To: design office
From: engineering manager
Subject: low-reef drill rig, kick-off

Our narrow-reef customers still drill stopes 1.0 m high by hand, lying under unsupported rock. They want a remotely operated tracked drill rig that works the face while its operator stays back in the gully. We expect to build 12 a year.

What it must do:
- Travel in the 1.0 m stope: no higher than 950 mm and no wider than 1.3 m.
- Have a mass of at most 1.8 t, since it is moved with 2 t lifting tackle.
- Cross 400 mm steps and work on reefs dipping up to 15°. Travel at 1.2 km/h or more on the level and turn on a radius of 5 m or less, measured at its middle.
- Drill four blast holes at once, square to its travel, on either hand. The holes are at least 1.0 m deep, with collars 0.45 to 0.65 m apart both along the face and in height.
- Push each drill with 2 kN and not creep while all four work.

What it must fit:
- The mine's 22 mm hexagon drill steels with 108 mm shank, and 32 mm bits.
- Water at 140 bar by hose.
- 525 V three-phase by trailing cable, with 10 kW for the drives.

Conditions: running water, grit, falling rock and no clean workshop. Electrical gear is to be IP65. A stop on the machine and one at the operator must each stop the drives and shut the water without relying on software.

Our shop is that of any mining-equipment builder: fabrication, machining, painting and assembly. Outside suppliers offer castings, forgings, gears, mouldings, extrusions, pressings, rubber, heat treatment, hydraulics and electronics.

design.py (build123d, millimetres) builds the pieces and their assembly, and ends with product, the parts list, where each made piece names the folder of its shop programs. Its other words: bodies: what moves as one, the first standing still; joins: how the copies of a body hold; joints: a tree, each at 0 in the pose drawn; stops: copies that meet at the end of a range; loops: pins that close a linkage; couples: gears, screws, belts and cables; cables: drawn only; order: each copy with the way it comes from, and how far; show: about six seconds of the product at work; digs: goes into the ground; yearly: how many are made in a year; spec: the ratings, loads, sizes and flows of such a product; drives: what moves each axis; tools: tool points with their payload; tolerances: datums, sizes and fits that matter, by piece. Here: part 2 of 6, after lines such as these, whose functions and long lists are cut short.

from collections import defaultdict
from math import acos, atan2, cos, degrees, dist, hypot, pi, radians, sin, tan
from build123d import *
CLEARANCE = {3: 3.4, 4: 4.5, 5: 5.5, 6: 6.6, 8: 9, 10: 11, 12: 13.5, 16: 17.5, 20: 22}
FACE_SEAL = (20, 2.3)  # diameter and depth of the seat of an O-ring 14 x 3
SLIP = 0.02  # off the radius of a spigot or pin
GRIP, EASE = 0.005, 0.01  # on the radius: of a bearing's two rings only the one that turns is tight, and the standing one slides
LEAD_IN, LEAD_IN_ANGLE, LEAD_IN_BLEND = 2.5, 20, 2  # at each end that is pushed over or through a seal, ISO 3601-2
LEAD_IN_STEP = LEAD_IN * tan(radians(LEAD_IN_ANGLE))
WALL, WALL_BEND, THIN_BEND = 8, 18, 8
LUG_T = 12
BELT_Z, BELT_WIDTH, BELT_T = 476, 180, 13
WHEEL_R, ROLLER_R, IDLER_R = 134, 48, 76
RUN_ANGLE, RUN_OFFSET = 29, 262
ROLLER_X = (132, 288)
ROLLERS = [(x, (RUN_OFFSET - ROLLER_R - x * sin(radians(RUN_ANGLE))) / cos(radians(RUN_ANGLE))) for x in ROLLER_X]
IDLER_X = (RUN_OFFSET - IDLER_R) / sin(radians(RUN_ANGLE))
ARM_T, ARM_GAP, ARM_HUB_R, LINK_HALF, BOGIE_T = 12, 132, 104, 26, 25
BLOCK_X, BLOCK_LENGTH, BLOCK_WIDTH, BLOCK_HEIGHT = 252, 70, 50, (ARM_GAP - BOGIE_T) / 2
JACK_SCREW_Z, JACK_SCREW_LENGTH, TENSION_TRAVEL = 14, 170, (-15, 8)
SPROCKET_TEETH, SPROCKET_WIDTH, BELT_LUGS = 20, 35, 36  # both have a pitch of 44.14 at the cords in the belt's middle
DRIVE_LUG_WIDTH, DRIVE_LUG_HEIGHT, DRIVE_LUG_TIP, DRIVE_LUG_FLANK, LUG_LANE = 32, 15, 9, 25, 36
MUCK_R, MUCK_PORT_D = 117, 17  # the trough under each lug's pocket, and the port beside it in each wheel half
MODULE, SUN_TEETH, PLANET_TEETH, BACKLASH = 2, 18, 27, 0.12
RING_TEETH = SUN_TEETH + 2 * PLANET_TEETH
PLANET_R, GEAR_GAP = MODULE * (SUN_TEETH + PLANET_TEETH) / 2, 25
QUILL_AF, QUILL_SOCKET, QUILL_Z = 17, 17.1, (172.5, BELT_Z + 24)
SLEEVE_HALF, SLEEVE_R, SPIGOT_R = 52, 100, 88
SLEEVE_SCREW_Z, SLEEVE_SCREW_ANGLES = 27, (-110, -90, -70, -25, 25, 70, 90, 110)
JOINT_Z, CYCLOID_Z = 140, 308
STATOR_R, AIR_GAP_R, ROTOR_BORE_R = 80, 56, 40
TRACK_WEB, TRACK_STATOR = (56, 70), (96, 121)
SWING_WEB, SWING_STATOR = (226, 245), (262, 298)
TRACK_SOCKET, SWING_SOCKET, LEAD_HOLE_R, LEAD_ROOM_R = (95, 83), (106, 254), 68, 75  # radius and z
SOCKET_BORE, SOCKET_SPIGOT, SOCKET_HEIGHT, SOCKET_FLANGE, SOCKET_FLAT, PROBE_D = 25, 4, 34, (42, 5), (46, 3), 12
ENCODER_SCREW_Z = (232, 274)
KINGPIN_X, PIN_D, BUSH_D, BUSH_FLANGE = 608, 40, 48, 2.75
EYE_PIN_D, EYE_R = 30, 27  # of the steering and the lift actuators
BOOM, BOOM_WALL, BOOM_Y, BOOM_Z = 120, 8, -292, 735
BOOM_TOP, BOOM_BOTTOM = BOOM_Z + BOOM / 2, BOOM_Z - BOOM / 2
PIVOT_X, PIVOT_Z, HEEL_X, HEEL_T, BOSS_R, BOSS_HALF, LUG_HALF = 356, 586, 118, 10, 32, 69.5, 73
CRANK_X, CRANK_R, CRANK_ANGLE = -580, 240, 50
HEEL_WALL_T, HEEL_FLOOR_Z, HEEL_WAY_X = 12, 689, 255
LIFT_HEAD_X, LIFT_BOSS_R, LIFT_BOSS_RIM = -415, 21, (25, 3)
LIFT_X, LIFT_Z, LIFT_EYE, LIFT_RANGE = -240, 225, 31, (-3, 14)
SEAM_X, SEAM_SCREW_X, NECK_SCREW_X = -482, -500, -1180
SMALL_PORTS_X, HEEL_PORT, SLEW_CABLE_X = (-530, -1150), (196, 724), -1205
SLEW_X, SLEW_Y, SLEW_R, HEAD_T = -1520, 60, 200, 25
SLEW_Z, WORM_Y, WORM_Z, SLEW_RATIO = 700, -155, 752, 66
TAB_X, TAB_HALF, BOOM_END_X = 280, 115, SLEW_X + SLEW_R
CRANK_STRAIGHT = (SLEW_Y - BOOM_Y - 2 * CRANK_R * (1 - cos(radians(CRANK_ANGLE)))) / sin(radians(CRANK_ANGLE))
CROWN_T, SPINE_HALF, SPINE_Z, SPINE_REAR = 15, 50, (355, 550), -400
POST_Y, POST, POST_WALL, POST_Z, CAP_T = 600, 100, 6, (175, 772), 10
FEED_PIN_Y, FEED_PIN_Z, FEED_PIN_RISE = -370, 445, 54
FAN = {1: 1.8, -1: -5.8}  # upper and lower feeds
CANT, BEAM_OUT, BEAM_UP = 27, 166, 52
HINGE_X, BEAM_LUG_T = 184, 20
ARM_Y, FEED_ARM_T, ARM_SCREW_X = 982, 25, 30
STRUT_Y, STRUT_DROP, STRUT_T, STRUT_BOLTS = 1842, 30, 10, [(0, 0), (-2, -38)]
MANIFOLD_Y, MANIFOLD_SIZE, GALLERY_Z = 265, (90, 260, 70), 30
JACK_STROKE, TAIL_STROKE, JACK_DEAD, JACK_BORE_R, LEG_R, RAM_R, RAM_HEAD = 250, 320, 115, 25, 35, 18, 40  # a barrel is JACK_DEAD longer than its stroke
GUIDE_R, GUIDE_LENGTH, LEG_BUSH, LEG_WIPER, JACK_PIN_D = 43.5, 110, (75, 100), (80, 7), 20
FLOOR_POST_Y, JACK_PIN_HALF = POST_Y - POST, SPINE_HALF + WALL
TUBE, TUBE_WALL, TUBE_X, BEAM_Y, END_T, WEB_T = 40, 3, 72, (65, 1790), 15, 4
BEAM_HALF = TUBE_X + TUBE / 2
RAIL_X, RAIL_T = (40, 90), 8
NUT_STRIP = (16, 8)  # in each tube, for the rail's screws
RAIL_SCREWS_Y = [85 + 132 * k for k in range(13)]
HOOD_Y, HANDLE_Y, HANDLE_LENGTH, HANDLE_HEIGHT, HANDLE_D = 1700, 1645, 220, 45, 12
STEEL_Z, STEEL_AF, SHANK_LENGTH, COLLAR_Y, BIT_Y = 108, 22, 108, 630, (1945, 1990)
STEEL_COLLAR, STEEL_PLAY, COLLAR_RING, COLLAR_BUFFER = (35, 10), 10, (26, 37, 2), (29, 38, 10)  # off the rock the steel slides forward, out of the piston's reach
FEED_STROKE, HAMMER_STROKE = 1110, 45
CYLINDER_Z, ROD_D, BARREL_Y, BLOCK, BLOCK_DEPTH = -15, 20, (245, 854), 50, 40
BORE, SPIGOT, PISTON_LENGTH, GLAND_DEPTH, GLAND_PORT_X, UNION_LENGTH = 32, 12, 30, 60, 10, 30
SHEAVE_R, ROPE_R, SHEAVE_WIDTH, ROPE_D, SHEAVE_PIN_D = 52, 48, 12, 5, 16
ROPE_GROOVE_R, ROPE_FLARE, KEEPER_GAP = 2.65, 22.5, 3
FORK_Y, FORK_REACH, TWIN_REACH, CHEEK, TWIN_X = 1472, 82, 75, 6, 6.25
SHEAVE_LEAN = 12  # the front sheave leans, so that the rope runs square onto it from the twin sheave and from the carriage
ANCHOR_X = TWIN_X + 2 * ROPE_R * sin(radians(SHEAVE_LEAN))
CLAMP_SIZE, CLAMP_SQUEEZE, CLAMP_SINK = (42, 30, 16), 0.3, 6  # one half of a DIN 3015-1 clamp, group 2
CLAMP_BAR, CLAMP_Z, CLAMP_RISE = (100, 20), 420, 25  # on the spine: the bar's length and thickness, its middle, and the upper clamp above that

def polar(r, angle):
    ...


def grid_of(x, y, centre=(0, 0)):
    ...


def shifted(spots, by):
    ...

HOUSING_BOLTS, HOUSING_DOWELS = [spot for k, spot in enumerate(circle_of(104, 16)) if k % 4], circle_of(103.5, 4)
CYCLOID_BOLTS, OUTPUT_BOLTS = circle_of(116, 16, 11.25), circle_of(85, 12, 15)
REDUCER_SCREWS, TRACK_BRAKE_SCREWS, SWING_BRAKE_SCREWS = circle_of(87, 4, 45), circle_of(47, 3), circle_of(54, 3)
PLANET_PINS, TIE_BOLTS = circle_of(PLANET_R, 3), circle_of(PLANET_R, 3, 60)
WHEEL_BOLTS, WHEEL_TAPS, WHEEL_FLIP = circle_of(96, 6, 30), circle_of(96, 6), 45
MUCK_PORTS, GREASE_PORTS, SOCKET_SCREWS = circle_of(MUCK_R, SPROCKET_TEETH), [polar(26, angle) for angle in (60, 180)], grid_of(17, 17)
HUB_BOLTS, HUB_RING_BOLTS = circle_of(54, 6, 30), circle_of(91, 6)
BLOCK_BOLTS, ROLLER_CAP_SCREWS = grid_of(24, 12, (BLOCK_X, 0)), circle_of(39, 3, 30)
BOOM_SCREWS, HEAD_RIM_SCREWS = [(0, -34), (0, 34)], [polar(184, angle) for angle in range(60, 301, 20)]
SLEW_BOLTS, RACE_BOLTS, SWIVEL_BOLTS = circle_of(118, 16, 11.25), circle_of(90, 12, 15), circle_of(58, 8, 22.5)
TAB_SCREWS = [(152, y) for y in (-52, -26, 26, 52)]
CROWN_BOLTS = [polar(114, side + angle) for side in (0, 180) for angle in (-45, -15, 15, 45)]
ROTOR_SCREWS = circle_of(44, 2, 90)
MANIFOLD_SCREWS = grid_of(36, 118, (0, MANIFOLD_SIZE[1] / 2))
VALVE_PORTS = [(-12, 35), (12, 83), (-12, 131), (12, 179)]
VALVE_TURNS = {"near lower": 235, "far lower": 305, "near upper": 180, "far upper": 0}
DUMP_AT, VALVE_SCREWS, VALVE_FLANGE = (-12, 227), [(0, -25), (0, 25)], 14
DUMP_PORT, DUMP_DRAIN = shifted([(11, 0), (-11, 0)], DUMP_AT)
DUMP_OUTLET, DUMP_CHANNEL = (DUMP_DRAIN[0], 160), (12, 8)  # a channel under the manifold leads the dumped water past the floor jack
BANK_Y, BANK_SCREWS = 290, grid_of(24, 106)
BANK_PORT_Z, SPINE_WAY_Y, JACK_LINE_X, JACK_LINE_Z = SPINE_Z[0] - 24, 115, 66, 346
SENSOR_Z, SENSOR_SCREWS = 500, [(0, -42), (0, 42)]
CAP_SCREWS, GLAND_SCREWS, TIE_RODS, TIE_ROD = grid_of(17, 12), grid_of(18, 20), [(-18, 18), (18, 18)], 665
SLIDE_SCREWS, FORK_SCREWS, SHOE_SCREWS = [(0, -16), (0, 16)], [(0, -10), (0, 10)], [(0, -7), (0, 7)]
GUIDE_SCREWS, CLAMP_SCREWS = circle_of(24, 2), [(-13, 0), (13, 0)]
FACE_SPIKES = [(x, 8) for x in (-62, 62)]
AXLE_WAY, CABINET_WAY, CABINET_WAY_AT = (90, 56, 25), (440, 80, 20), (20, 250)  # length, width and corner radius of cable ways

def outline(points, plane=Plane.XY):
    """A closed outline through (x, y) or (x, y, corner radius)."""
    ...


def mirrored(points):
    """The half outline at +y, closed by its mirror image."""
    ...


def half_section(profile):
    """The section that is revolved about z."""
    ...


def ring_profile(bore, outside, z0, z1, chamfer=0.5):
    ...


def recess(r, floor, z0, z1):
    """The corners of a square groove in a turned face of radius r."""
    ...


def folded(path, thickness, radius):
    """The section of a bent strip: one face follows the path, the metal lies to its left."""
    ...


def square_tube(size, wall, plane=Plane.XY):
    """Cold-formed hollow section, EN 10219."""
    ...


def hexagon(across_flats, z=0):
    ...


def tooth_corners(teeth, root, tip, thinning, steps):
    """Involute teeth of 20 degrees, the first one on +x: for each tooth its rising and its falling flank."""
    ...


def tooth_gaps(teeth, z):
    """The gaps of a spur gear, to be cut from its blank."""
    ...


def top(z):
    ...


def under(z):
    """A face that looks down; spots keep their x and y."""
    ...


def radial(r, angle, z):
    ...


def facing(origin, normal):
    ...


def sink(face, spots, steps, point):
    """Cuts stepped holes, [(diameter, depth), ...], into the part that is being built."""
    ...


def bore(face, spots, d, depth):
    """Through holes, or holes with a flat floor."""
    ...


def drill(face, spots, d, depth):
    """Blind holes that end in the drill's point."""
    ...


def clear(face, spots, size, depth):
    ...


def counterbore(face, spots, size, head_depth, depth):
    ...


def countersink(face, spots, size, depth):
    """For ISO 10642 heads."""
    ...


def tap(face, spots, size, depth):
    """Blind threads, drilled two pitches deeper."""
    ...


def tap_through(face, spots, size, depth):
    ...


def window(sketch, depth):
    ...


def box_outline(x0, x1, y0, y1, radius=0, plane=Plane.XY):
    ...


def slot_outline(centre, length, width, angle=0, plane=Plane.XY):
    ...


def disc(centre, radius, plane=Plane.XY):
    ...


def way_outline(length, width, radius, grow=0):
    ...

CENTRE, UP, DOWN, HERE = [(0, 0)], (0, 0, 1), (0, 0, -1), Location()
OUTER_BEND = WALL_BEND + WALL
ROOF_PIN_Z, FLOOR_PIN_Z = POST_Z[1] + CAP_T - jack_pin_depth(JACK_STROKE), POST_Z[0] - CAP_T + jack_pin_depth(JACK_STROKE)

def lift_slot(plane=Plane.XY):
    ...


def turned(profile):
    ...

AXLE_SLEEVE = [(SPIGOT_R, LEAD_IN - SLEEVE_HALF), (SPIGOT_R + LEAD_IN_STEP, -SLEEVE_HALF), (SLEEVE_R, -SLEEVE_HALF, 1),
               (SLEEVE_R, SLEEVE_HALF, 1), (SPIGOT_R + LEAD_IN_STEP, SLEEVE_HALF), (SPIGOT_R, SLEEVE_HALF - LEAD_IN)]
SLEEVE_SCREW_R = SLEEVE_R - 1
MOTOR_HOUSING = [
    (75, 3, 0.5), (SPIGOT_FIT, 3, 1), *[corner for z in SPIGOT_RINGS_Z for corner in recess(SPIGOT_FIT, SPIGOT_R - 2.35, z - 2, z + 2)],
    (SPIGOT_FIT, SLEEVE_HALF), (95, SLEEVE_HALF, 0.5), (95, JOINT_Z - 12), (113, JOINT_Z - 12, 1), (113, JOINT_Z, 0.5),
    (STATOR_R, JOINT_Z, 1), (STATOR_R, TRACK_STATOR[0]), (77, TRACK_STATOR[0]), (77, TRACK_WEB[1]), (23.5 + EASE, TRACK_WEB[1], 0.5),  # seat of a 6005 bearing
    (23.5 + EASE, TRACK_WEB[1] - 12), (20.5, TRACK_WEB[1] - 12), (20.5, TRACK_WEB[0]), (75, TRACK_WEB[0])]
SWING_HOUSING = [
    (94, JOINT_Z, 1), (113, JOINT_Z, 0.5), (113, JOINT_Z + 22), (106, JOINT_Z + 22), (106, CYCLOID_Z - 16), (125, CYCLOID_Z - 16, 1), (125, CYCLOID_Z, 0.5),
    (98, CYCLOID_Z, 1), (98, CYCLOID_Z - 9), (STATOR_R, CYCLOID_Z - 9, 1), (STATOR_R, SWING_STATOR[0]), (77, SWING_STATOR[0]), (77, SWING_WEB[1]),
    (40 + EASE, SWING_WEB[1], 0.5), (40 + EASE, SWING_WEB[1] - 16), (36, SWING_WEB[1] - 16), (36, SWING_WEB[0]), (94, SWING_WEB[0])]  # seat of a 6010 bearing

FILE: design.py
PROBE_FACE, PROBE_DEPTH = radial(SWING_SOCKET[0], 0, SWING_SOCKET[1]), SWING_SOCKET[0] - LEAD_ROOM_R
PROBE_WAY = [(0, 0), (PROBE_D / 2 + LEAD_IN_STEP, 0), (PROBE_D / 2, -LEAD_IN, LEAD_IN_BLEND), (PROBE_D / 2, -PROBE_DEPTH), (0, -PROBE_DEPTH)]  # its mouth eases the probe's O-ring in
TRACK_SHAFT = [
    (0, 14), (4, 14, 0.5), (4, 30), (10, 30, 0.5), (10, TRACK_WEB[0]), (12.5 + GRIP, TRACK_WEB[0], 0.5), (12.5 + GRIP, TRACK_WEB[1]), (15.5, TRACK_WEB[1]), (15.5, 95), (43, 95, 0.5),
    (43, 99), (ROTOR_BORE_R - SLIP, 99), (ROTOR_BORE_R - SLIP, 118, 0.5), (9.5, 118), (9.5, 152, 0.5), (0, 152)]
SWING_SHAFT = [
    (12, 200, 0.5), (22.5, 200, 0.5), (22.5, SWING_WEB[0]), (25 + GRIP, SWING_WEB[0], 0.5), (25 + GRIP, SWING_WEB[1]), (29, SWING_WEB[1]), (29, 247), (43, 247, 0.5), (43, 250),
    (ROTOR_BORE_R - SLIP, 250), (ROTOR_BORE_R - SLIP, 295, 0.5), (22.5, 295), (22.5, 335, 0.5), (12, 335, 0.5)]
TRACK_FLATS = [(8.5, 29, TRACK_WEB[0] - 1), (8, 123, 153)]  # distance from the axis, from, to
SWING_FLATS = [(20, 199, SWING_WEB[0] - 1), (20, 300, 336)]


def make_axle_sleeve():
    with BuildPart() as part:
        revolve(half_section(AXLE_SLEEVE), Axis.Z)
        countersunk = turned([(0, 1.5), (15, 1.5), (6.75, -6.75), (6.75, -13), (0, -13)])
        add([radial(SLEEVE_SCREW_R, angle, s * SLEEVE_SCREW_Z).location * countersunk for s in (-1, 1) for angle in SLEEVE_SCREW_ANGLES], mode=Mode.SUBTRACT)
    return part.part


def socket_face(r, z):
    return radial(r - SOCKET_FLAT[1], 180, z)


def socket_seat(r, z):
    """A flat with four threads round the way for a motor's leads."""
    face, (length, depth) = socket_face(r, z), SOCKET_FLAT
    extrude(box_outline(-length / 2, length / 2, -length, length, 0, face), depth + 1, mode=Mode.SUBTRACT)
    bore(face, CENTRE, SOCKET_BORE, r - depth - LEAD_ROOM_R)
    tap(face, SOCKET_SCREWS, 4, 9)


def make_motor_housing():
    with BuildPart() as part:
        revolve(half_section(MOTOR_HOUSING), Axis.Z)
        clear(top(JOINT_Z), HOUSING_BOLTS, 8, 12)
        tap(top(JOINT_Z), REDUCER_SCREWS, 6, 12)
        tap_through(top(TRACK_WEB[1]), TRACK_BRAKE_SCREWS, 6, TRACK_WEB[1] - TRACK_WEB[0])
        bore(top(TRACK_WEB[1]), [(-LEAD_HOLE_R, 0)], 12, TRACK_WEB[1] - TRACK_WEB[0])
        bore(top(JOINT_Z), HOUSING_DOWELS, 10, 12)
        socket_seat(*TRACK_SOCKET)
        for angle in SLEEVE_SCREW_ANGLES:
            tap_through(radial(SPIGOT_R, angle, SLEEVE_SCREW_Z), CENTRE, 12, 15)
    return part.part


def make_swing_housing():
    with BuildPart() as part:
        revolve(half_section(SWING_HOUSING), Axis.Z)
        tap(under(JOINT_Z), HOUSING_BOLTS, 8, 15)
        drill(under(JOINT_Z), HOUSING_DOWELS, 10, 13)
        tap_through(top(CYCLOID_Z), CYCLOID_BOLTS, 8, 16)
        tap_through(top(SWING_WEB[1]), SWING_BRAKE_SCREWS, 6, SWING_WEB[1] - SWING_WEB[0])
        bore(top(SWING_WEB[1]), [(-LEAD_HOLE_R, 0)], 12, SWING_WEB[1] - SWING_WEB[0])
        socket_seat(*SWING_SOCKET)
        revolve(PROBE_FACE.location * outline(PROBE_WAY, Plane.XZ), Axis(PROBE_FACE.origin, PROBE_FACE.z_dir), mode=Mode.SUBTRACT)
        for z in ENCODER_SCREW_Z:
            tap(radial(106, 0, z), CENTRE, 6, 12)
    return part.part


def rotor_shaft(profile, flats):
    with BuildPart() as part:
        revolve(half_section(profile), Axis.Z)
        for distance, z0, z1 in flats:
            extrude(box_outline(distance, distance + 5, -20, 20, 0, top(z0)), z1 - z0, mode=Mode.SUBTRACT)
    return part.part


def make_track_shaft():
    return rotor_shaft(TRACK_SHAFT, TRACK_FLATS)


def make_swing_shaft():
    return rotor_shaft(SWING_SHAFT, SWING_FLATS)


def make_quill():
    # Carries the track drive through the hollow swing drive
    with BuildPart() as part:
        extrude(hexagon(QUILL_AF), QUILL_Z[1] - QUILL_Z[0])
    return part.part


# ---------------------------------------------------------------- pod

HALF_GAP = GEAR_GAP / 2
WHEEL_WEB, WHEEL_SPIGOT, WHEEL_FACE, GUTTER, SEAL_Z = 20, 86, SPROCKET_WIDTH / 2 - HALF_GAP, (108, 15), (19.5, 34)
WHEEL_HALF = [
    (72.5, 0.2, 0.5), (WHEEL_SPIGOT - 3 * SLIP, 0.2, 0.5), (WHEEL_SPIGOT - 3 * SLIP, WHEEL_FACE), (GUTTER[0], WHEEL_FACE, 0.5), GUTTER, (WHEEL_R, GUTTER[1], 2),
    (WHEEL_R, 50, 2), (129, 50, 1), (129, WHEEL_WEB), (86, WHEEL_WEB), (86, SEAL_Z[1]), (80, SEAL_Z[1], 1), (80, SEAL_Z[0]),  # seat of a 130 x 160 cassette seal
    (75 - 2 * GRIP, SEAL_Z[0], 0.5), (75 - 2 * GRIP, 3), (72.5, 3)]  # seat of a 61824 bearing, M7
CARRIER_END, CARRIER_FLANGE = ARM_GAP / 2 - HALF_GAP, 8
CARRIER_NOSE = [(16, 7.2), (18.5 + EASE, 7.2), (18.5 + EASE, 0, 0.5), (60 - EASE, 0, 1), (60 - EASE, 19.1), (65, 19.1, 1)]  # sliding seats of a 6805 and a 61824 bearing, with end float
INNER_CARRIER = [*CARRIER_NOSE, (65, CARRIER_END - CARRIER_FLANGE), (100, CARRIER_END - CARRIER_FLANGE, 0.5), (100, CARRIER_END, 0.5), (50 - SLIP, CARRIER_END), (50 - SLIP, CARRIER_END + 18, 1), (30, CARRIER_END + 18, 1), (30, 16), (16, 16)]
OUTER_CARRIER = [*CARRIER_NOSE, (65, CARRIER_END + ARM_T, 1), (10, CARRIER_END + ARM_T), (10, CARRIER_END + ARM_T - FACE_SEAL[1]), (6, CARRIER_END + ARM_T - FACE_SEAL[1]), (6, 12), (16, 12)]
TIE_SEAT, NIPPLE_SEAT = 40, 14
CARRIER_SPACER = ring_profile(5.5, 12, 0, GEAR_GAP)
SUN_HALF = 11.5
SUN_R, PLANET_TIP_R = MODULE * (SUN_TEETH / 2 + 1), MODULE * (PLANET_TEETH / 2 + 1)
SUN_GEAR = [(0, -19.5), (12.5 + GRIP, -19.5, 0.5), (12.5 + GRIP, -HALF_GAP), (14.5, -HALF_GAP), (14.5, -SUN_HALF), (SUN_R, -SUN_HALF), (SUN_R, SUN_HALF), (14.5, SUN_HALF),
            (14.5, HALF_GAP), (12.5 + GRIP, HALF_GAP), (12.5 + GRIP, 19.5, 0.5), (0, 19.5)]
PLANET_GEAR = [(13 - 3 * GRIP, -12.2, 0.5), (PLANET_TIP_R, -12.2), (PLANET_TIP_R, 12.2), (13 - 3 * GRIP, 12.2, 0.5)]  # seat of an HK 2020 needle bearing
HUB_CAP = [(0, 0), (100, 0, 0.5), (100, 9, 1), (82, 9), (82, 21, 1.5), (0, 21)]
ROLLER_LENGTH, ROLLER_CAP_T, ROLLER_AXLE_D = 70, 3, 30
ROLLER_SEAT, ROLLER_BEARING, ROLLER_STACK, ROLLER_WASHER_T = 31 - 3 * GRIP, 16, 54, 5  # two 6206 bearings in each roller
ROLLER_HUB = [*recess(ROLLER_SEAT, 28, ROLLER_STACK - ROLLER_BEARING, ROLLER_BEARING), (ROLLER_SEAT, 0, 0.5), (ROLLER_R, 0, 3)]
FLAT_ROLLER = [*ROLLER_HUB, (ROLLER_R, ROLLER_LENGTH - ROLLER_CAP_T, 0.5), (ROLLER_SEAT, ROLLER_LENGTH - ROLLER_CAP_T, 0.5)]
DISHED_ROLLER = [*ROLLER_HUB, (ROLLER_R, ROLLER_LENGTH, 2), (37, ROLLER_LENGTH, 1), (37, ROLLER_STACK + 6), (ROLLER_SEAT, ROLLER_STACK + 6, 0.5)]
AXLE_HALF, JOURNAL_R, AXLE_SEAT_R = LUG_LANE / 2 + ROLLER_STACK - 1.5, ROLLER_AXLE_D / 2 - GRIP, ROLLER_AXLE_D / 2 + SLIP  # the end screws clamp the inner rings against the bogie plate
ROLLER_AXLE = [(0, -AXLE_HALF), (JOURNAL_R, -AXLE_HALF, 0.5), (JOURNAL_R, -BOGIE_T / 2), (AXLE_SEAT_R, 1 - BOGIE_T / 2), (AXLE_SEAT_R, BOGIE_T / 2 - 1), (JOURNAL_R, BOGIE_T / 2),
               (JOURNAL_R, AXLE_HALF, 0.5), (0, AXLE_HALF)]
ROLLER_COLLAR, ROLLER_SPACER = ring_profile(15.1, 19, 0, (LUG_LANE - BOGIE_T) / 2), ring_profile(15.1, 19, 0, ROLLER_STACK - 2 * ROLLER_BEARING)
IDLER_HALF, IDLER_SEAT, IDLER_JOURNAL = 45, 26 - 3 * GRIP, 12.5 - GRIP  # for two 6205 bearings
IDLER = [(IDLER_SEAT, -IDLER_HALF, 0.5), (IDLER_R, -IDLER_HALF, 2), *recess(IDLER_R, IDLER_R - DRIVE_LUG_HEIGHT - 3, -LUG_LANE / 2, LUG_LANE / 2), (IDLER_R, IDLER_HALF, 2),
         (IDLER_SEAT, IDLER_HALF, 0.5), *recess(IDLER_SEAT, 22, IDLER_HALF - 15, 15 - IDLER_HALF)]
IDLER_AXLE = [(0, -ARM_GAP / 2 + 0.5), (IDLER_JOURNAL, -ARM_GAP / 2 + 0.5, 0.5), (IDLER_JOURNAL, -IDLER_HALF + 15), (16, -IDLER_HALF + 15, 0.5),
              (16, IDLER_HALF - 15, 0.5), (IDLER_JOURNAL, IDLER_HALF - 15), (IDLER_JOURNAL, ARM_GAP / 2 - 0.5, 0.5), (0, ARM_GAP / 2 - 0.5)]
COLLAR_R = 16.5
IDLER_COLLAR = ring_profile(12.55, COLLAR_R, 0, ARM_GAP / 2 - IDLER_HALF)


def arm_outline():
    """Tapers from the hub to a narrow link that holds the nose idler."""
    with BuildSketch() as sketch:
        Circle(ARM_HUB_R)
        add(outline(mirrored([(IDLER_X + 30, LINK_HALF, LINK_HALF - 1), (BLOCK_X, LINK_HALF, 60), polar(ARM_HUB_R, 73)])))
        add(slot_outline((IDLER_X + sum(TENSION_TRAVEL) / 2, 0), TENSION_TRAVEL[1] - TENSION_TRAVEL[0] + 13, 13), mode=Mode.SUBTRACT)
    return sketch.sketch


def make_inner_arm():
    with BuildPart() as part:
        extrude(arm_outline(), ARM_T)
        bore(top(ARM_T), CENTRE, 100.5, ARM_T)
        clear(top(ARM_T), OUTPUT_BOLTS, 12, ARM_T)
    return part.part


def make_outer_arm():
    with BuildPart() as part:
        extrude(arm_outline(), ARM_T)
        bore(top(ARM_T), CENTRE, 130.5, ARM_T)
        tap_through(top(ARM_T), HUB_RING_BOLTS, 8, ARM_T)
        clear(top(ARM_T), BLOCK_BOLTS, 12, ARM_T)
    return part.part


def make_bogie_plate():
    """Holds the four roller axles in the middle of the belt; its edge lets the drive lugs pass."""
    def by_roller(k, along, out):
        return (*shifted([polar(hypot(along, out), degrees(atan2(out, along)) - RUN_ANGLE)], ROLLERS[k])[0], edge - 1)

    edge = ROLLER_R - DRIVE_LUG_HEIGHT - 4
    with BuildPart() as part:
        extrude(outline(mirrored([(BLOCK_X + BLOCK_LENGTH / 2 + 10, 40, 10), by_roller(1, edge, edge), by_roller(0, -edge, edge), by_roller(0, -edge, -edge - 2), (205, 85, 40)])), BOGIE_T)
        bore(top(BOGIE_T), [(x, s * y) for x, y in ROLLERS for s in (-1, 1)], ROLLER_AXLE_D, BOGIE_T)
        clear(top(BOGIE_T), BLOCK_BOLTS, 8, BOGIE_T)  # they hold it for boring
    return part.part


def arm_block(bolted):
    """The belt's jack screw goes through it lengthwise, its head toward the sprocket, where a spanner has room."""
    with BuildPart() as part:
        extrude(box_outline(-BLOCK_LENGTH / 2, BLOCK_LENGTH / 2, -BLOCK_WIDTH / 2, BLOCK_WIDTH / 2), BLOCK_HEIGHT)
        sink(facing((-BLOCK_LENGTH / 2, 0, JACK_SCREW_Z), (-1, 0, 0)), CENTRE, [(CLEARANCE[10], 45), (10, BLOCK_LENGTH)], False)
        if bolted:
            tap(under(0), shifted(BLOCK_BOLTS, (-BLOCK_X, 0)), 12, 22)
    return part.part


def make_inner_block():
    return arm_block(False)


def make_outer_block():
    return arm_block(True)


def make_inner_carrier():
    with BuildPart() as part:
        revolve(half_section(INNER_CARRIER), Axis.Z)
        clear(top(CARRIER_END), OUTPUT_BOLTS, 12, CARRIER_FLANGE)
        bore(under(0), PLANET_PINS, 20, 12.5)
        tap(under(0), TIE_BOLTS, 10, 18)
    return part.part


def make_outer_carrier():
    with BuildPart() as part:
        revolve(half_section(OUTER_CARRIER), Axis.Z)
        bore(under(0), PLANET_PINS, 20.1, 13.5)
        counterbore(top(CARRIER_END + ARM_T), TIE_BOLTS, 10, CARRIER_END + ARM_T - TIE_SEAT, CARRIER_END + ARM_T)
        tap(top(CARRIER_END + ARM_T), HUB_BOLTS, 10, 18)
        sink(top(CARRIER_END + ARM_T), GREASE_PORTS, [(15, NIPPLE_SEAT), (8, NIPPLE_SEAT + 9), (7, CARRIER_END + ARM_T)], False)  # M8 x 1, under the hub cap
    return part.part


def make_carrier_spacer():
    return turned(CARRIER_SPACER)


def make_sun_gear():
    with BuildPart() as part:
        revolve(half_section(SUN_GEAR), Axis.Z)
        extrude(tooth_gaps(SUN_TEETH, 0), 12, both=True, mode=Mode.SUBTRACT)
        window(hexagon(QUILL_SOCKET), 20)
    return part.part


def make_planet_gear():
    with BuildPart() as part:
        revolve(half_section(PLANET_GEAR), Axis.Z)
        extrude(tooth_gaps(PLANET_TEETH, 0), 13, both=True, mode=Mode.SUBTRACT)
    return part.part


RING_OUTLINE = [p for rising, falling in tooth_corners(RING_TEETH, MODULE * (RING_TEETH / 2 - 0.9), MODULE * (RING_TEETH / 2 + 1.25), -BACKLASH, 2) for p in rising + falling]
RING_BLANK = [(WHEEL_SPIGOT, -SPROCKET_WIDTH / 2, 0.5), (WHEEL_R + 0.5, -SPROCKET_WIDTH / 2), (WHEEL_R + 0.5, SPROCKET_WIDTH / 2), (WHEEL_SPIGOT, SPROCKET_WIDTH / 2, 0.5),
              *recess(WHEEL_SPIGOT, MODULE * (RING_TEETH / 2 - 1), HALF_GAP, -HALF_GAP)]


def lug_outline(play=0, flank=DRIVE_LUG_FLANK):
    """A drive lug, from the belt's inside toward +x."""
    tip = DRIVE_LUG_TIP + play
    apex = DRIVE_LUG_HEIGHT - DRIVE_LUG_TIP + tip / sin(radians(flank))
    return outline(mirrored([(apex, 0, tip), (-3, (apex + 3) * tan(radians(flank)))]))


def sprocket_outline():
    with BuildSketch() as sketch:
        Circle(WHEEL_R)
        pocket = Pos(-WHEEL_R, 0) * lug_outline(1, DRIVE_LUG_FLANK - 3)
        add([Rot(0, 0, 360 * k / SPROCKET_TEETH) * pocket for k in range(SPROCKET_TEETH)], mode=Mode.SUBTRACT)
        with PolarLocations(MUCK_R + 5, SPROCKET_TEETH):
            SlotCenterToCenter(10, MUCK_PORT_D, mode=Mode.SUBTRACT)
        fillet(sketch.vertices().filter_by(lambda corner: hypot(corner.X, corner.Y) > WHEEL_R - 1), 4)
    return sketch.sketch

def make_ring_gear():
    """Gear teeth inside, and outside the pockets that drive the belt's lugs, each over a trough for muck; its two recesses centre the wheel halves."""
    with BuildPart() as part:
        revolve(half_section(RING_BLANK), Axis.Z)
        extrude(sprocket_outline(), SPROCKET_WIDTH, both=True, mode=Mode.INTERSECT)
        window(outline(RING_OUTLINE), GEAR_GAP)
        clear(top(SPROCKET_WIDTH / 2), WHEEL_BOLTS, 10, SPROCKET_WIDTH)
    return part.part


def make_wheel_half():
    """Turned over, its threads meet the plain holes of its twin. The lugs press muck sideways into its gutter and out through its ports."""
    with BuildPart() as part:
        revolve(half_section(WHEEL_HALF), Axis.Z)
        clear(top(WHEEL_WEB), WHEEL_BOLTS, 10, WHEEL_WEB)
        tap_through(top(WHEEL_WEB), WHEEL_TAPS, 10, WHEEL_WEB)
        bore(top(WHEEL_WEB), MUCK_PORTS, MUCK_PORT_D, WHEEL_WEB)
    return part.part


def make_hub_cap():
    with BuildPart() as part:
        revolve(half_section(HUB_CAP), Axis.Z)
        counterbore(top(21), HUB_BOLTS, 10, 11, 21)
        clear(top(9), HUB_RING_BOLTS, 8, 9)
    return part.part


def make_flat_roller():
    with BuildPart() as part:
        revolve(half_section(FLAT_ROLLER), Axis.Z)
        tap(top(ROLLER_LENGTH - ROLLER_CAP_T), ROLLER_CAP_SCREWS, 4, 11)
    return part.part


def make_roller_cap():
    with BuildPart() as part:
        extrude(disc((0, 0), ROLLER_R - 1), ROLLER_CAP_T)
        countersink(top(ROLLER_CAP_T), ROLLER_CAP_SCREWS, 4, ROLLER_CAP_T)
    return part.part


def make_roller_collar():
    return turned(ROLLER_COLLAR)


def make_roller_spacer():
    return turned(ROLLER_SPACER)


def make_dished_roller():
    return turned(DISHED_ROLLER)


def tapped_axle(profile, size, depth):
    with BuildPart() as part:
        revolve(half_section(profile), Axis.Z)
        tap(under(profile[0][1]), CENTRE, size, depth)
        tap(top(profile[-1][1]), CENTRE, size, depth)
    return part.part


def make_roller_axle():
    return tapped_axle(ROLLER_AXLE, 12, 29)


def make_idler_axle():
    return tapped_axle(IDLER_AXLE, 12, 22)


def make_idler():
    return turned(IDLER)


def make_idler_collar():
    return turned(IDLER_COLLAR)


def belt_outline(out):
    """The kite round sprocket, rollers and idler, `out` from the belt's inside."""
    run = radians(90 - RUN_ANGLE)
    back = atan2(ROLLERS[0][1], ROLLERS[0][0]) + acos((WHEEL_R - ROLLER_R) / hypot(*ROLLERS[0]))
    corner = shifted([polar((ROLLER_R + out) / cos((back - run) / 2), degrees(back + run) / 2)], ROLLERS[0])[0]
    return outline(mirrored([((RUN_OFFSET + out) / cos(run), 0, IDLER_R + out), (*corner, ROLLER_R + out), ((WHEEL_R + out) / cos(back), 0, WHEEL_R + out)]))


def make_belt():
    """Corded rubber. Its row of steel-cored lugs takes the drive, and guides it between the rollers and in the idler's groove."""
    with BuildPart() as part:
        extrude(belt_outline(BELT_T), BELT_WIDTH / 2, both=True)
        window(belt_outline(0), BELT_WIDTH)
        cords = belt_outline(BELT_T / 2).wire()
        tail = cords.param_at_point((-WHEEL_R - BELT_T / 2, 0, 0))
        places = []
        for k in range(2 * BELT_LUGS):
            share = (tail + k / (2 * BELT_LUGS)) % 1
            spot, across = cords.position_at(share), cords.tangent_at(share).cross(Vector(UP))
            inward = across * (-1 if across.dot(spot - Vector(ROLLER_X[0], 0, 0)) > 0 else 1)
            places.append(Plane(spot + inward * BELT_T / 2, inward, UP).location)
        lug, mud_hole = lug_outline().face(), disc((0, 0), 8, Plane.YZ.offset(-BELT_T / 2)).face()
        extrude([place * lug for place in places[::2]], DRIVE_LUG_WIDTH / 2, both=True)
        extrude([places[k] * mud_hole for k in range(-7, 8, 2)], BELT_T / 2 + 1, both=True, mode=Mode.SUBTRACT)
    return part.part


# ---------------------------------------------------------------- boom

CRANK_END_X = CRANK_X - 2 * CRANK_R * sin(radians(CRANK_ANGLE)) - CRANK_STRAIGHT * cos(radians(CRANK_ANGLE))
HEEL_KNEE, HEEL_END = (262, BOOM_TOP), (385, 675)
HEEL_TOP = [(HEEL_END[0], PIVOT_Z + 25), HEEL_END, HEEL_KNEE, (HEEL_X, BOOM_TOP)]
HEEL_SLOPE = degrees(atan2(HEEL_FLOOR_Z - PIVOT_Z, PIVOT_X - HEEL_X))
HEEL_WAY_AT = (HEEL_WAY_X - HEEL_X) / cos(radians(HEEL_SLOPE))
NEAR_AND_TOP, ALL_ROUND = (90, 0), (0, 90, 180, 270)
BOOM_BOSS = ring_profile(BUSH_D / 2, BOSS_R, -BOSS_HALF, BOSS_HALF, 1)
LIFT_BOSS = [(EYE_PIN_D / 2, LIFT_EYE / 2 + 0.5, 0.5), (LIFT_BOSS_R - SLIP, LIFT_EYE / 2 + 0.5, 1), (LIFT_BOSS_R - SLIP, BOOM / 2), (LIFT_BOSS_RIM[0], BOOM / 2),
             (LIFT_BOSS_RIM[0], BOOM / 2 + LIFT_BOSS_RIM[1], 0.5), (EYE_PIN_D / 2, BOOM / 2 + LIFT_BOSS_RIM[1], 0.5)]
NECK_HALF, NECK_HEIGHT, NECK_GRIP = TAB_HALF - 5, 100, 26
NECK_CHEEK = [(SLEW_R, BOOM / 2), (SLEW_R, NECK_HALF), (TAB_X - NECK_HALF + BOOM / 2, NECK_HALF), (TAB_X, BOOM / 2)]
NECK_BOLTS, NECK_FACE = grid_of(85, 28), Plane((SLEW_R, 0, BOOM_TOP - NECK_HEIGHT / 2), (0, 1, 0), (1, 0, 0))
CRANK_REACH = CRANK_R * tan(radians(CRANK_ANGLE / 2))
HEAD_GROOVES, HEAD_GROOVE = (74, 135), (6, 3)  # radii; width and depth
HEAD_LOBES = [polar(SLEW_R - 7, angle) for angle in (45, 67.5, 90)]


def boom_face(x, roll):
    """A place on the top (0) or the near side (90) of a straight length of the boom, measured from the axis of its root."""
    return Plane(Pos(x, (SLEW_Y - BOOM_Y) * (x < CRANK_X), 0) * Rot(roll, 0, 0) * Pos(0, 0, BOOM / 2))


def crank_line(aside):
    """The corners, with their radii, of a line that runs `aside` from the crank's middle toward its far side."""
    shift, over = aside * tan(radians(CRANK_ANGLE / 2)), SLEW_Y - BOOM_Y + aside
    return [(SEAM_X, aside, 0), (CRANK_X - CRANK_REACH + shift, aside, CRANK_R - aside), (CRANK_END_X + CRANK_REACH + shift, over, CRANK_R + aside), (BOOM_END_X, over, 0)]


def crank_holes(roll):
    clear(boom_face(SEAM_SCREW_X, roll), BOOM_SCREWS, 6, BOOM_WALL)
    if roll in NEAR_AND_TOP:
        for x in SMALL_PORTS_X:
            bore(boom_face(x, roll), CENTRE, 22, BOOM_WALL)
        tap_through(boom_face(NECK_SCREW_X, roll), BOOM_SCREWS, 6, BOOM_WALL)  # for hose clips


def make_crank_flange():
    """The crank is a welded box of two flat flanges and two rolled webs. The notch clears the swivel's ports; in the lower flange the round holes are drains."""
    with BuildPart() as part:
        extrude(outline(crank_line(-BOOM / 2) + crank_line(BOOM / 2)[::-1], top(BOOM / 2)), -BOOM_WALL)
        window(box_outline(-32, 32, -40, 40, 5, boom_face(BOOM_END_X, 0)), BOOM_WALL)
        crank_holes(0)
    return part.part


def crank_web(side):
    with BuildPart() as part:
        extrude(outline(crank_line(side * BOOM / 2) + crank_line(side * (BOOM / 2 - BOOM_WALL))[::-1]), BOOM / 2 - BOOM_WALL, both=True)
        crank_holes(180 + 90 * side)
    return part.part


def make_near_crank_web():
    with BuildPart() as part:
        add(crank_web(-1))
        bore(boom_face(SLEW_CABLE_X, 90), [(0, WORM_Z - BOOM_Z)], 20, BOOM_WALL)
    return part.part


def make_far_crank_web():
    return crank_web(1)


def make_boom_root():
    with BuildPart() as part:
        extrude(square_tube(BOOM, BOOM_WALL, Plane.YZ.offset(SEAM_X)), HEEL_X - HEEL_WALL_T - SEAM_X)
        bore(boom_face(LIFT_HEAD_X, 90), CENTRE, 2 * LIFT_BOSS_R, BOOM)
        window(lift_slot(boom_face(LIFT_HEAD_X, 180)), BOOM_WALL)
    return part.part


def make_splice_plate():
    # Four of them line up the two tubes and back their butt weld
    with BuildPart() as part:
        extrude(box_outline(-14, SEAM_X - SEAM_SCREW_X + 14, -43, 43, 4), WALL)
        tap_through(top(WALL), BOOM_SCREWS, 6, WALL)
    return part.part


def make_heel_wall():
    # The diaphragm that passes the boom's torsion from the tube into the closed heel
    with BuildPart() as part:
        extrude(box_outline(-BOOM / 2, BOOM / 2, -BOOM / 2, BOOM / 2), HEEL_WALL_T)
        window(box_outline(-36, 36, -22, 34, 22), HEEL_WALL_T)
    return part.part


def make_heel_floor():
    # Closes the heel from the diaphragm to the boss
    with BuildPart() as part:
        extrude(box_outline(0, dist((HEEL_X, HEEL_FLOOR_Z), (PIVOT_X, PIVOT_Z)) - BOSS_R, HEEL_T - BOOM / 2, BOOM / 2 - HEEL_T), WALL)
        window(Pos(HEEL_WAY_AT, 0) * way_outline(*AXLE_WAY), WALL)
    return part.part


def make_heel_side():
    with BuildPart() as part:
        extrude(outline([(HEEL_X, BOOM_BOTTOM), (150, BOOM_BOTTOM, 15), (235, 604, 20), (PIVOT_X - 14, PIVOT_Z - 40, 36), (PIVOT_X + 44, PIVOT_Z - 40, 39), (HEEL_END[0] + 2, HEEL_END[1] - 2, 10), (*HEEL_KNEE, OUTER_BEND), (HEEL_X, BOOM_TOP)]), HEEL_T)
        bore(top(HEEL_T), [(PIVOT_X, PIVOT_Z)], 2 * BOSS_R + 0.1, HEEL_T)
        window(slot_outline(HEEL_PORT, 110, 46), HEEL_T)
    return part.part


def make_heel_top():
    with BuildPart() as part:
        extrude(folded(HEEL_TOP, WALL, WALL_BEND), BOOM / 2 - HEEL_T, both=True)
    return part.part


def make_boom_boss():
    return turned(BOOM_BOSS)


def make_port_cover():
    """Welded over a hole in the boom."""
    with BuildPart() as part:
        extrude(slot_outline((0, 0), 130, 66), 3)
    return part.part


def make_small_port_cover():
    with BuildPart() as part:
        extrude(slot_outline((0, 0), 86, 32, 90), 3)
    return part.part


def make_lift_boss():
    """One in each side of the boom; they hold the lift actuator's eye between them."""
    return turned(LIFT_BOSS)


def make_head_plate():
    with BuildPart() as part:
        extrude(disc((0, 0), SLEW_R), HEAD_T)
        extrude(outline(mirrored([(TAB_X, BOOM / 2 + 9, 8), (238, TAB_HALF, 25), (100, TAB_HALF)])), HEAD_T)
        for spot in HEAD_LOBES:
            extrude(disc(spot, 14), HEAD_T)
        window(box_outline(168, 228, -32, 32, 6), HEAD_T)
        counterbore(top(HEAD_T), SLEW_BOLTS, 12, 11, HEAD_T)
        counterbore(top(HEAD_T), RACE_BOLTS + TAB_SCREWS, 8, 9, HEAD_T)
        counterbore(top(HEAD_T), HEAD_RIM_SCREWS, 6, 6, HEAD_T)
        clear(top(HEAD_T), SWIVEL_BOLTS, 8, HEAD_T)
        width, depth = HEAD_GROOVE
        for r in HEAD_GROOVES:
            revolve(outline([(r - width / 2, HEAD_T - depth), (r + width / 2, HEAD_T - depth), (r + width / 2, HEAD_T), (r - width / 2, HEAD_T)], Plane.XZ), Axis.Z, mode=Mode.SUBTRACT)
    return part.part


def make_neck_cheek():
    """A solid wedge on each web of the boom. The slew housing's foot is bolted to them, so that the neck is as deep as the boom."""
    with BuildPart() as part:
        extrude(outline(NECK_CHEEK), NECK_HEIGHT / 2, both=True)
        counterbore(Plane.YZ.offset(TAB_X), NECK_BOLTS[2:], 16, TAB_X - SLEW_R - NECK_GRIP, TAB_X - SLEW_R)
    return part.part


# ---------------------------------------------------------------- drill frame

CROWN_Z = SLEW_Z - CROWN_T
POST_REAR = POST_Y - POST / 2
DECK_Z = SPINE_Z[1] + WALL


def make_crown_plate():
    with BuildPart() as part:
        extrude(disc((0, 0), 140), CROWN_T)
        bore(top(CROWN_T), CENTRE, 72, CROWN_T)
        clear(top(CROWN_T), CROWN_BOLTS, 12, CROWN_T)
        clear(top(CROWN_T), ROTOR_SCREWS, 6, CROWN_T)
    return part.part


def make_spine_side():
    with BuildPart() as part:
        (low, high), lap = SPINE_Z, POST_REAR + 28
        tongue = [(lap, ROOF_PIN_Z - 28, 8), (POST_Y + 28, ROOF_PIN_Z - 28, 26), (POST_Y + 28, ROOF_PIN_Z + 28, 26), (lap, ROOF_PIN_Z + 28, 8)]
        extrude(outline([(SPINE_REAR, low), (lap, low), *tongue, (lap, high), (190, high, 20), (120, CROWN_Z), (-120, CROWN_Z), (-190, high, 20), (SPINE_REAR, high)]), WALL)
        bore(top(WALL), [(POST_Y, ROOF_PIN_Z), (FLOOR_POST_Y, FLOOR_PIN_Z)], JACK_PIN_D, WALL)
        window(box_outline(FLOOR_POST_Y - 140, FLOOR_POST_Y - 40, high - 90, high - 20, 25), WALL)  # hand hole to the floor jack's unions
    return part.part


def make_spine_floor():
    with BuildPart() as part:
        extrude(box_outline(-SPINE_HALF, SPINE_HALF, SPINE_REAR, POST_REAR), WALL)
        bore(top(WALL), ROTOR_SCREWS, 24, WALL)  # ways for the driver
        window(Pos(0, SPINE_WAY_Y) * Rot(0, 0, 90) * way_outline(*AXLE_WAY), WALL)
        bore(top(WALL), shifted([DUMP_OUTLET], (0, MANIFOLD_Y)), 30, WALL)  # drain
        bore(top(WALL), [(0, FLOOR_POST_Y)], 2 * LEG_R + 6, WALL)
        tap_through(top(WALL), shifted(BANK_SCREWS, (0, BANK_Y)), 8, WALL)
    return part.part


def make_valve_deck():
    with BuildPart() as part:
        extrude(box_outline(-SPINE_HALF - 4, SPINE_HALF + 4, MANIFOLD_Y - 10, POST_REAR), WALL)
        tap_through(top(WALL), shifted(MANIFOLD_SCREWS, (0, MANIFOLD_Y)), 8, WALL)
        bore(top(WALL), shifted([DUMP_OUTLET], (0, MANIFOLD_Y)), 20, WALL)  # the hand valve dumps down through the spine
    return part.part


REAR_PLATE_HOLES = [(x, z) for x in (-152, 152) for z in (-60, -20, 20, 60)]


def make_rear_plate():
    with BuildPart() as part:
        half = HINGE_X - 2
        extrude(outline([(-half, -92, 6), (half, -92, 6), (half, 92, 6), (95, 92, 10), (75, 108, 10), (-75, 108, 10), (-95, 92, 10), (-half, 92, 6)]), LUG_T)
        for x, z in grid_of(116, 50):
            window(box_outline(x - 17, x + 17, z - 27, z + 27, 4), LUG_T)
        bore(top(LUG_T), [(22 * k, z) for k in range(-3, 4) for z in (-76, 92) if abs(k) < 3 or z > 0], 9, LUG_T)  # for hose clips
        bore(top(LUG_T), REAR_PLATE_HOLES + [(x + dx, 0) for x in (-116, 116) for dx in (-14, 14)], 9, LUG_T)
    return part.part


def make_hinge_lug():
    with BuildPart() as part:
        back = SPINE_REAR - FEED_PIN_Y
        extrude(outline(mirrored([(40, FEED_PIN_RISE + 38, 36), (back, FEED_PIN_RISE + 38)])), LUG_T)
        clear(top(LUG_T), [(0, -FEED_PIN_RISE), (0, FEED_PIN_RISE)], 20, LUG_T)
    return part.part


POST_WINDOW = (64, 32, 10)  # to the roof jack's unions


def make_post():
    with BuildPart() as part:
        extrude(square_tube(POST, POST_WALL), POST_Z[1] - POST_Z[0])
        bore(radial(POST / 2, 0, ROOF_PIN_Z - POST_Z[0]), CENTRE, JACK_PIN_D, POST)
        front = Plane((0, POST / 2, -POST_Z[0]), (-1, 0, 0), (0, 1, 0))
        tap_through(front, shifted(SENSOR_SCREWS, (0, SENSOR_Z)), 6, POST_WALL)
        window(front * Pos(0, ROOF_PIN_Z) * way_outline(*POST_WINDOW), POST_WALL)
    return part.part


def make_floor_post():
    # Stands behind the main post and houses the floor jack
    with BuildPart() as part:
        extrude(square_tube(POST, POST_WALL), SPINE_Z[0] - POST_Z[0])
        bore(Plane.XZ.offset(POST / 2), [(x, 12) for x in (-30, 30)], 10, POST_WALL)
    return part.part


def on_beam(x, z):
    """A point of a beam's section, as distances outward from the frame's middle and upward from the hinge pin."""
    return (BEAM_OUT + z * cos(radians(CANT)) - x * sin(radians(CANT)), BEAM_UP + z * sin(radians(CANT)) + x * cos(radians(CANT)))


def make_feed_arm():
    """Holds a beam at its middle; the notch lets sheave and rope pass."""
    with BuildPart() as part:
        back = -TUBE - WEB_T
        crest, toe = on_beam(70, back), on_beam(-52, back)
        extrude(outline([(POST / 2, crest[1]), crest, on_beam(19, back), (*on_beam(19, -74), 6), (*on_beam(-19, -74), 6), on_beam(-19, back), toe, (toe[0] - 25, -48, 10), (POST / 2, -48)]), FEED_ARM_T)
        for s in (-1, 1):
            tap(facing((*on_beam(s * ARM_SCREW_X, back), FEED_ARM_T / 2), (*polar(1, CANT), 0)), CENTRE, 10, 18)
    return part.part


def strut_eyes(level):
    """y and z of the two bolts that hold an upper (1) or lower (-1) nose."""
    spots = [(y, level * z) for y, z in shifted(STRUT_BOLTS, (STRUT_Y, -STRUT_DROP))]
    return shifted([polar(hypot(y, z), FAN[level] + degrees(atan2(z, y))) for y, z in spots], (FEED_PIN_Y, FEED_PIN_Z + level * FEED_PIN_RISE))


def make_nose_strut():
    """Ties the noses of the upper and the lower feed at their fixed fan; the hole between the bolts takes a sling."""
    (y0, z0), (y1, z1) = strut_eyes(-1)[0], strut_eyes(1)[0]
    with BuildPart() as part:
        extrude(outline([(y0 - 26, z0 - 22, 12), (y0 + 34, z0 - 22, 12), (y1 + 34, z1 + 22, 12), (y1 - 26, z1 + 22, 12)]), STRUT_T)
        clear(top(STRUT_T), strut_eyes(-1) + strut_eyes(1), 12, STRUT_T)
        bore(top(STRUT_T), [(y0 + 6, z0 + 100)], 20, STRUT_T)
    return part.part


def make_clamp_bar():
    # Carries the fixed clamps of an upper and a lower drill hose, and keeps their loops off the post
    with BuildPart() as part:
        length, thickness = CLAMP_BAR
        extrude(way_outline(length, CLAMP_SIZE[1], 0), thickness)
        tap(top(thickness), [spot for level in FAN for spot in shifted(CLAMP_SCREWS, (level * CLAMP_RISE, 0))], 6, 12)
    return part.part


def make_manifold():
    with BuildPart() as part:
        width, length, height = MANIFOLD_SIZE
        extrude(box_outline(-width / 2, width / 2, 0, length), height)
        sink(facing((0, 0, GALLERY_Z), (0, -1, 0)), CENTRE, [(24, 17), (22.5, DUMP_PORT[1] + 7)], True)  # ISO 9974 port M24 x 1.5
        sink(top(height), [*VALVE_PORTS, DUMP_PORT], [FACE_SEAL, (12, height - GALLERY_Z + 2)], True)
        sink(top(height), [DUMP_DRAIN], [FACE_SEAL, (8, height)], False)
        window(slot_outline((DUMP_DRAIN[0], (DUMP_DRAIN[1] + DUMP_OUTLET[1]) / 2), dist(DUMP_DRAIN, DUMP_OUTLET) + DUMP_CHANNEL[0], DUMP_CHANNEL[0], 90), DUMP_CHANNEL[1])
        for spot, turn in [*zip(VALVE_PORTS, VALVE_TURNS.values()), (DUMP_AT, 0)]:
            tap(top(height), shifted([polar(y, turn + 90) for _, y in VALVE_SCREWS], spot), 6, 13)
        counterbore(top(height), MANIFOLD_SCREWS, 8, 18, height)
    return part.part


# ---------------------------------------------------------------- feed

ROPE_Z = CYLINDER_Z + ROPE_R
CAP_Y, GLAND_Y = BARREL_Y[0] - BLOCK_DEPTH / 2, BARREL_Y[1] + GLAND_DEPTH / 2
PISTON_Y = BARREL_Y[1] - SPIGOT
ROD_SOCKET = 6
ROD_LENGTH = FORK_Y - PISTON_Y + ROD_SOCKET
TWIN_Y, REAR_SHEAVE_Y, FRONT_SHEAVE_Y = FORK_Y + TWIN_REACH, BEAM_Y[0] + FORK_REACH, BEAM_Y[1] - FORK_REACH
FRONT_FORK_AT, REAR_FORK_AT = shifted([polar(ROPE_R, 90 - SHEAVE_LEAN)], (TWIN_X, CYLINDER_Z - ROPE_R))[0], (-ANCHOR_X, CYLINDER_Z)
FRONT_FORK_SCREWS, REAR_FORK_SCREWS = shifted([polar(z, 90 - SHEAVE_LEAN) for _, z in FORK_SCREWS], FRONT_FORK_AT), shifted(FORK_SCREWS, REAR_FORK_AT)
KEEPER_R, FORK_BRIDGE = SHEAVE_R + KEEPER_GAP, 14
TWIN_LENGTH, SHOE_T, WEB_SLOT = TWIN_REACH + KEEPER_R + FORK_BRIDGE, 12, 16
HOOD = [(BEAM_HALF - 6, 2.5), (36, 64), (-36, 64), (-BEAM_HALF + 6, 2.5)]
O_RING_GROOVE, O_RING_Z = BORE / 2 - 2.4, 7  # for an O-ring 26 x 3
BLOCK_CORNER, BARREL_WALL = 33, 4
SEALED_SPIGOT = [(BLOCK_CORNER, 0, 0.5), (BORE / 2 - 0.05, 0), *recess(BORE / 2 - 0.05, O_RING_GROOVE, O_RING_Z - 2, O_RING_Z + 2), (BORE / 2 - 0.05, SPIGOT, 1)]
CYLINDER_CAP = [(0, -BLOCK_DEPTH), (BLOCK_CORNER, -BLOCK_DEPTH, 0.5), *SEALED_SPIGOT, (0, SPIGOT)]
WIPER_Z, ROD_SEAL_Z, ROD_BUSH_Z, GLAND_LAND = (-58, -54), (-51.5, -45.2), (-43, -35), ROD_D / 2 + 0.2
ROD_BUSH_PLAY = 0.2  # as bought; pressing in, the rod's chrome and swelling in water take up half of it
CYLINDER_GLAND = [
    (12, -GLAND_DEPTH, 0.5), (BLOCK_CORNER, -GLAND_DEPTH, 0.5), *SEALED_SPIGOT, (11.25, SPIGOT), (11.25, ROD_BUSH_Z[1] + 1), (11, ROD_BUSH_Z[1]), (11, ROD_BUSH_Z[0]), (GLAND_LAND, ROD_BUSH_Z[0]),
    *recess(GLAND_LAND, 14, *ROD_SEAL_Z[::-1]),  # closed housing ISO 5597, 20 x 28 x 6.3
    (GLAND_LAND, WIPER_Z[1]), (14, WIPER_Z[1]), (14, WIPER_Z[0]), (12, WIPER_Z[0])]
PISTON_GROOVE = (12.25, 12, 15.2)  # housing ISO 7425-1, 32 x 24.5 x 3.2
PISTON = [(5.5, ROD_SOCKET), (ROD_D / 2 + SLIP, ROD_SOCKET), (ROD_D / 2 + SLIP, 0, 0.5), (BORE / 2 - 0.05, 0, 1), *recess(BORE / 2 - 0.05, *PISTON_GROOVE),
          (BORE / 2 - 0.05, PISTON_LENGTH, 1), (9, PISTON_LENGTH), (9, 19), (5.5, 19)]
SHEAVE = [(40, -SHEAVE_WIDTH / 2, 0.5), (SHEAVE_R, -SHEAVE_WIDTH / 2, 0.5), (SHEAVE_R, SHEAVE_WIDTH / 2, 0.5), (40, SHEAVE_WIDTH / 2, 0.5), (40, 4.5), (10, 4.5, 0.5), (10, -4.5, 0.5), (40, -4.5)]
STEEL_GUIDE = [(13.5, -22, 2), (17.9, -22, 1), (17.9, 0), (30, 0, 0.5), (30, 10, 1), (13.5, 10, 2)]
PISTON_ROD = [(0, 0), (ROD_D / 2 - LEAD_IN_STEP, 0), (ROD_D / 2, LEAD_IN), (ROD_D / 2, ROD_LENGTH - LEAD_IN), (ROD_D / 2 - LEAD_IN_STEP, ROD_LENGTH), (0, ROD_LENGTH)]
CHUCK_THREAD, CHUCK_THREAD_Z, CHUCK_GROOVE_R = (45, 2), (-28, -10), 20
RETAINER_R, RETAINER_FLAT, RETAINER_FLAT_LENGTH, RETAINER_LOCK_Z = 28, 25, 18, -6
POCKET_R, POCKET_DEPTH, RETAINER_LIP = COLLAR_RING[1] / 2 + 0.25, STEEL_COLLAR[1] + STEEL_PLAY + COLLAR_RING[2] + COLLAR_BUFFER[2], 6
RETAINER = [(CHUCK_THREAD[0] / 2, CHUCK_THREAD_Z[0], 1), (RETAINER_R, CHUCK_THREAD_Z[0], 1), (RETAINER_R, POCKET_DEPTH + RETAINER_LIP, 2), (13.5, POCKET_DEPTH + RETAINER_LIP, 0.5),
            (13.5, POCKET_DEPTH), (POCKET_R, POCKET_DEPTH, 1), (POCKET_R, 0), *recess(CHUCK_THREAD[0] / 2, CHUCK_THREAD[0] / 2 + 0.25, 0, CHUCK_THREAD_Z[1])[1:]]


def make_beam_tube():
    with BuildPart() as part:
        extrude(square_tube(TUBE, TUBE_WALL), BEAM_Y[1] - BEAM_Y[0])
        seat = Plane((0, -TUBE / 2, 0), (1, 0, 0), (0, -1, 0))
        clear(seat, [(0, y - BEAM_Y[0]) for y in RAIL_SCREWS_Y], 8, TUBE_WALL)
    return part.part


def make_nut_strip():
    with BuildPart() as part:
        width, thickness = NUT_STRIP
        extrude(box_outline(-width / 2, width / 2, *BEAM_Y), thickness)
        tap_through(top(thickness), [(0, y) for y in RAIL_SCREWS_Y], 8, thickness)
    return part.part


def make_beam_web():
    with BuildPart() as part:
        rear, front = REAR_SHEAVE_Y + SHEAVE_R + 3, FRONT_SHEAVE_Y - SHEAVE_R - 6
        side = [(TUBE_X, BEAM_Y[0]), (47, BEAM_Y[0]), (47, rear, 6)], [(42, front, 6), (42, BEAM_Y[1]), (TUBE_X, BEAM_Y[1])]
        extrude(outline([*side[0], *[(-p[0], *p[1:]) for p in side[0][::-1]], *[(-p[0], *p[1:]) for p in side[1][::-1]], *side[1]]), WEB_T)
        window(box_outline(-WEB_SLOT, WEB_SLOT, TWIN_Y - FEED_STROKE / 2 - KEEPER_R, FORK_Y + TWIN_LENGTH + SHOE_T + 6, 3), WEB_T)
        clear(top(WEB_T), shifted(CAP_SCREWS, (0, CAP_Y)) + shifted(GLAND_SCREWS, (0, GLAND_Y)), 8, WEB_T)
        bore(top(WEB_T), [(0, CAP_Y), (GLAND_PORT_X, GLAND_Y)], 24, WEB_T)  # room for a socket on each port union
        clear(top(WEB_T), [(s * ARM_SCREW_X, ARM_Y) for s in (-1, 1)], 10, WEB_T)
    return part.part

def make_end_plate():
    with BuildPart() as part:
        side = [(40, -62, 10), (BEAM_HALF + 3, -TUBE - 2, 6), (BEAM_HALF + 3, 14, 10), (34, 50, 10)]
        extrude(outline([*side, *[(-x, z, r) for x, z, r in side[::-1]]]), END_T)
        clear(top(END_T), REAR_FORK_SCREWS, 8, END_T)
        clear(top(END_T), [(-TWIN_X, ROPE_Z)], 8, END_T)
    return part.part


def make_nose_plate():
    with BuildPart() as part:
        side = [(BEAM_HALF + 2, -TUBE - WEB_T, 6), (BEAM_HALF + 2, 14, 15), (40, STEEL_Z + 22, 14)]
        extrude(outline([*side, *[(-x, z, r) for x, z, r in side[::-1]]]), END_T)
        window(slot_outline((0, STEEL_Z + 25), 86, 36, 90), END_T)
        tap_through(top(END_T), shifted(GUIDE_SCREWS, (0, STEEL_Z)), 5, END_T)
        tap_through(top(END_T), FACE_SPIKES, 12, END_T)
        clear(top(END_T), FRONT_FORK_SCREWS, 8, END_T)
        clear(top(END_T), [(TWIN_X, ROPE_Z)], 8, END_T)
    return part.part


def make_nose_hood():
    with BuildPart() as part:
        extrude(folded(HOOD, WEB_T, THIN_BEND), BEAM_Y[1] - HOOD_Y)
    return part.part


def make_beam_lug():
    with BuildPart() as part:
        root = BEAM_Y[0] - END_T
        extrude(outline(mirrored([(root, 36), (-47, 49, 42)])), BEAM_LUG_T)
        clear(top(BEAM_LUG_T), CENTRE, 20, BEAM_LUG_T)
    return part.part


def make_strut_lug():
    with BuildPart() as part:
        root = BEAM_Y[1] + END_T - STRUT_Y
        extrude(outline([(root, -6), (-24, -60, 15), (22, -60, 20), (22, 22, 20), (root, 38)]), LUG_T)
        clear(top(LUG_T), STRUT_BOLTS, 12, LUG_T)
    return part.part


HANDLE_BEND = 18


def make_handle():
    with BuildPart() as part:
        with BuildLine() as path:
            FilletPolyline((0, -HANDLE_LENGTH / 2), (HANDLE_HEIGHT, -HANDLE_LENGTH / 2), (HANDLE_HEIGHT, HANDLE_LENGTH / 2), (0, HANDLE_LENGTH / 2), radius=HANDLE_BEND)
        sweep(disc((-HANDLE_LENGTH / 2, 0), HANDLE_D / 2, Plane.YZ), path.wire())
    return part.part


def make_rail():
    """Bright drawn flat bar, symmetric end for end, so one piece serves both sides."""
    with BuildPart() as part:
        ends = (RAIL_SCREWS_Y[0] - 18, RAIL_SCREWS_Y[-1] + 18)
        extrude(box_outline(*RAIL_X, *ends), RAIL_T)
        clear(top(RAIL_T), [(TUBE_X, y) for y in RAIL_SCREWS_Y], 8, RAIL_T)
    return part.part
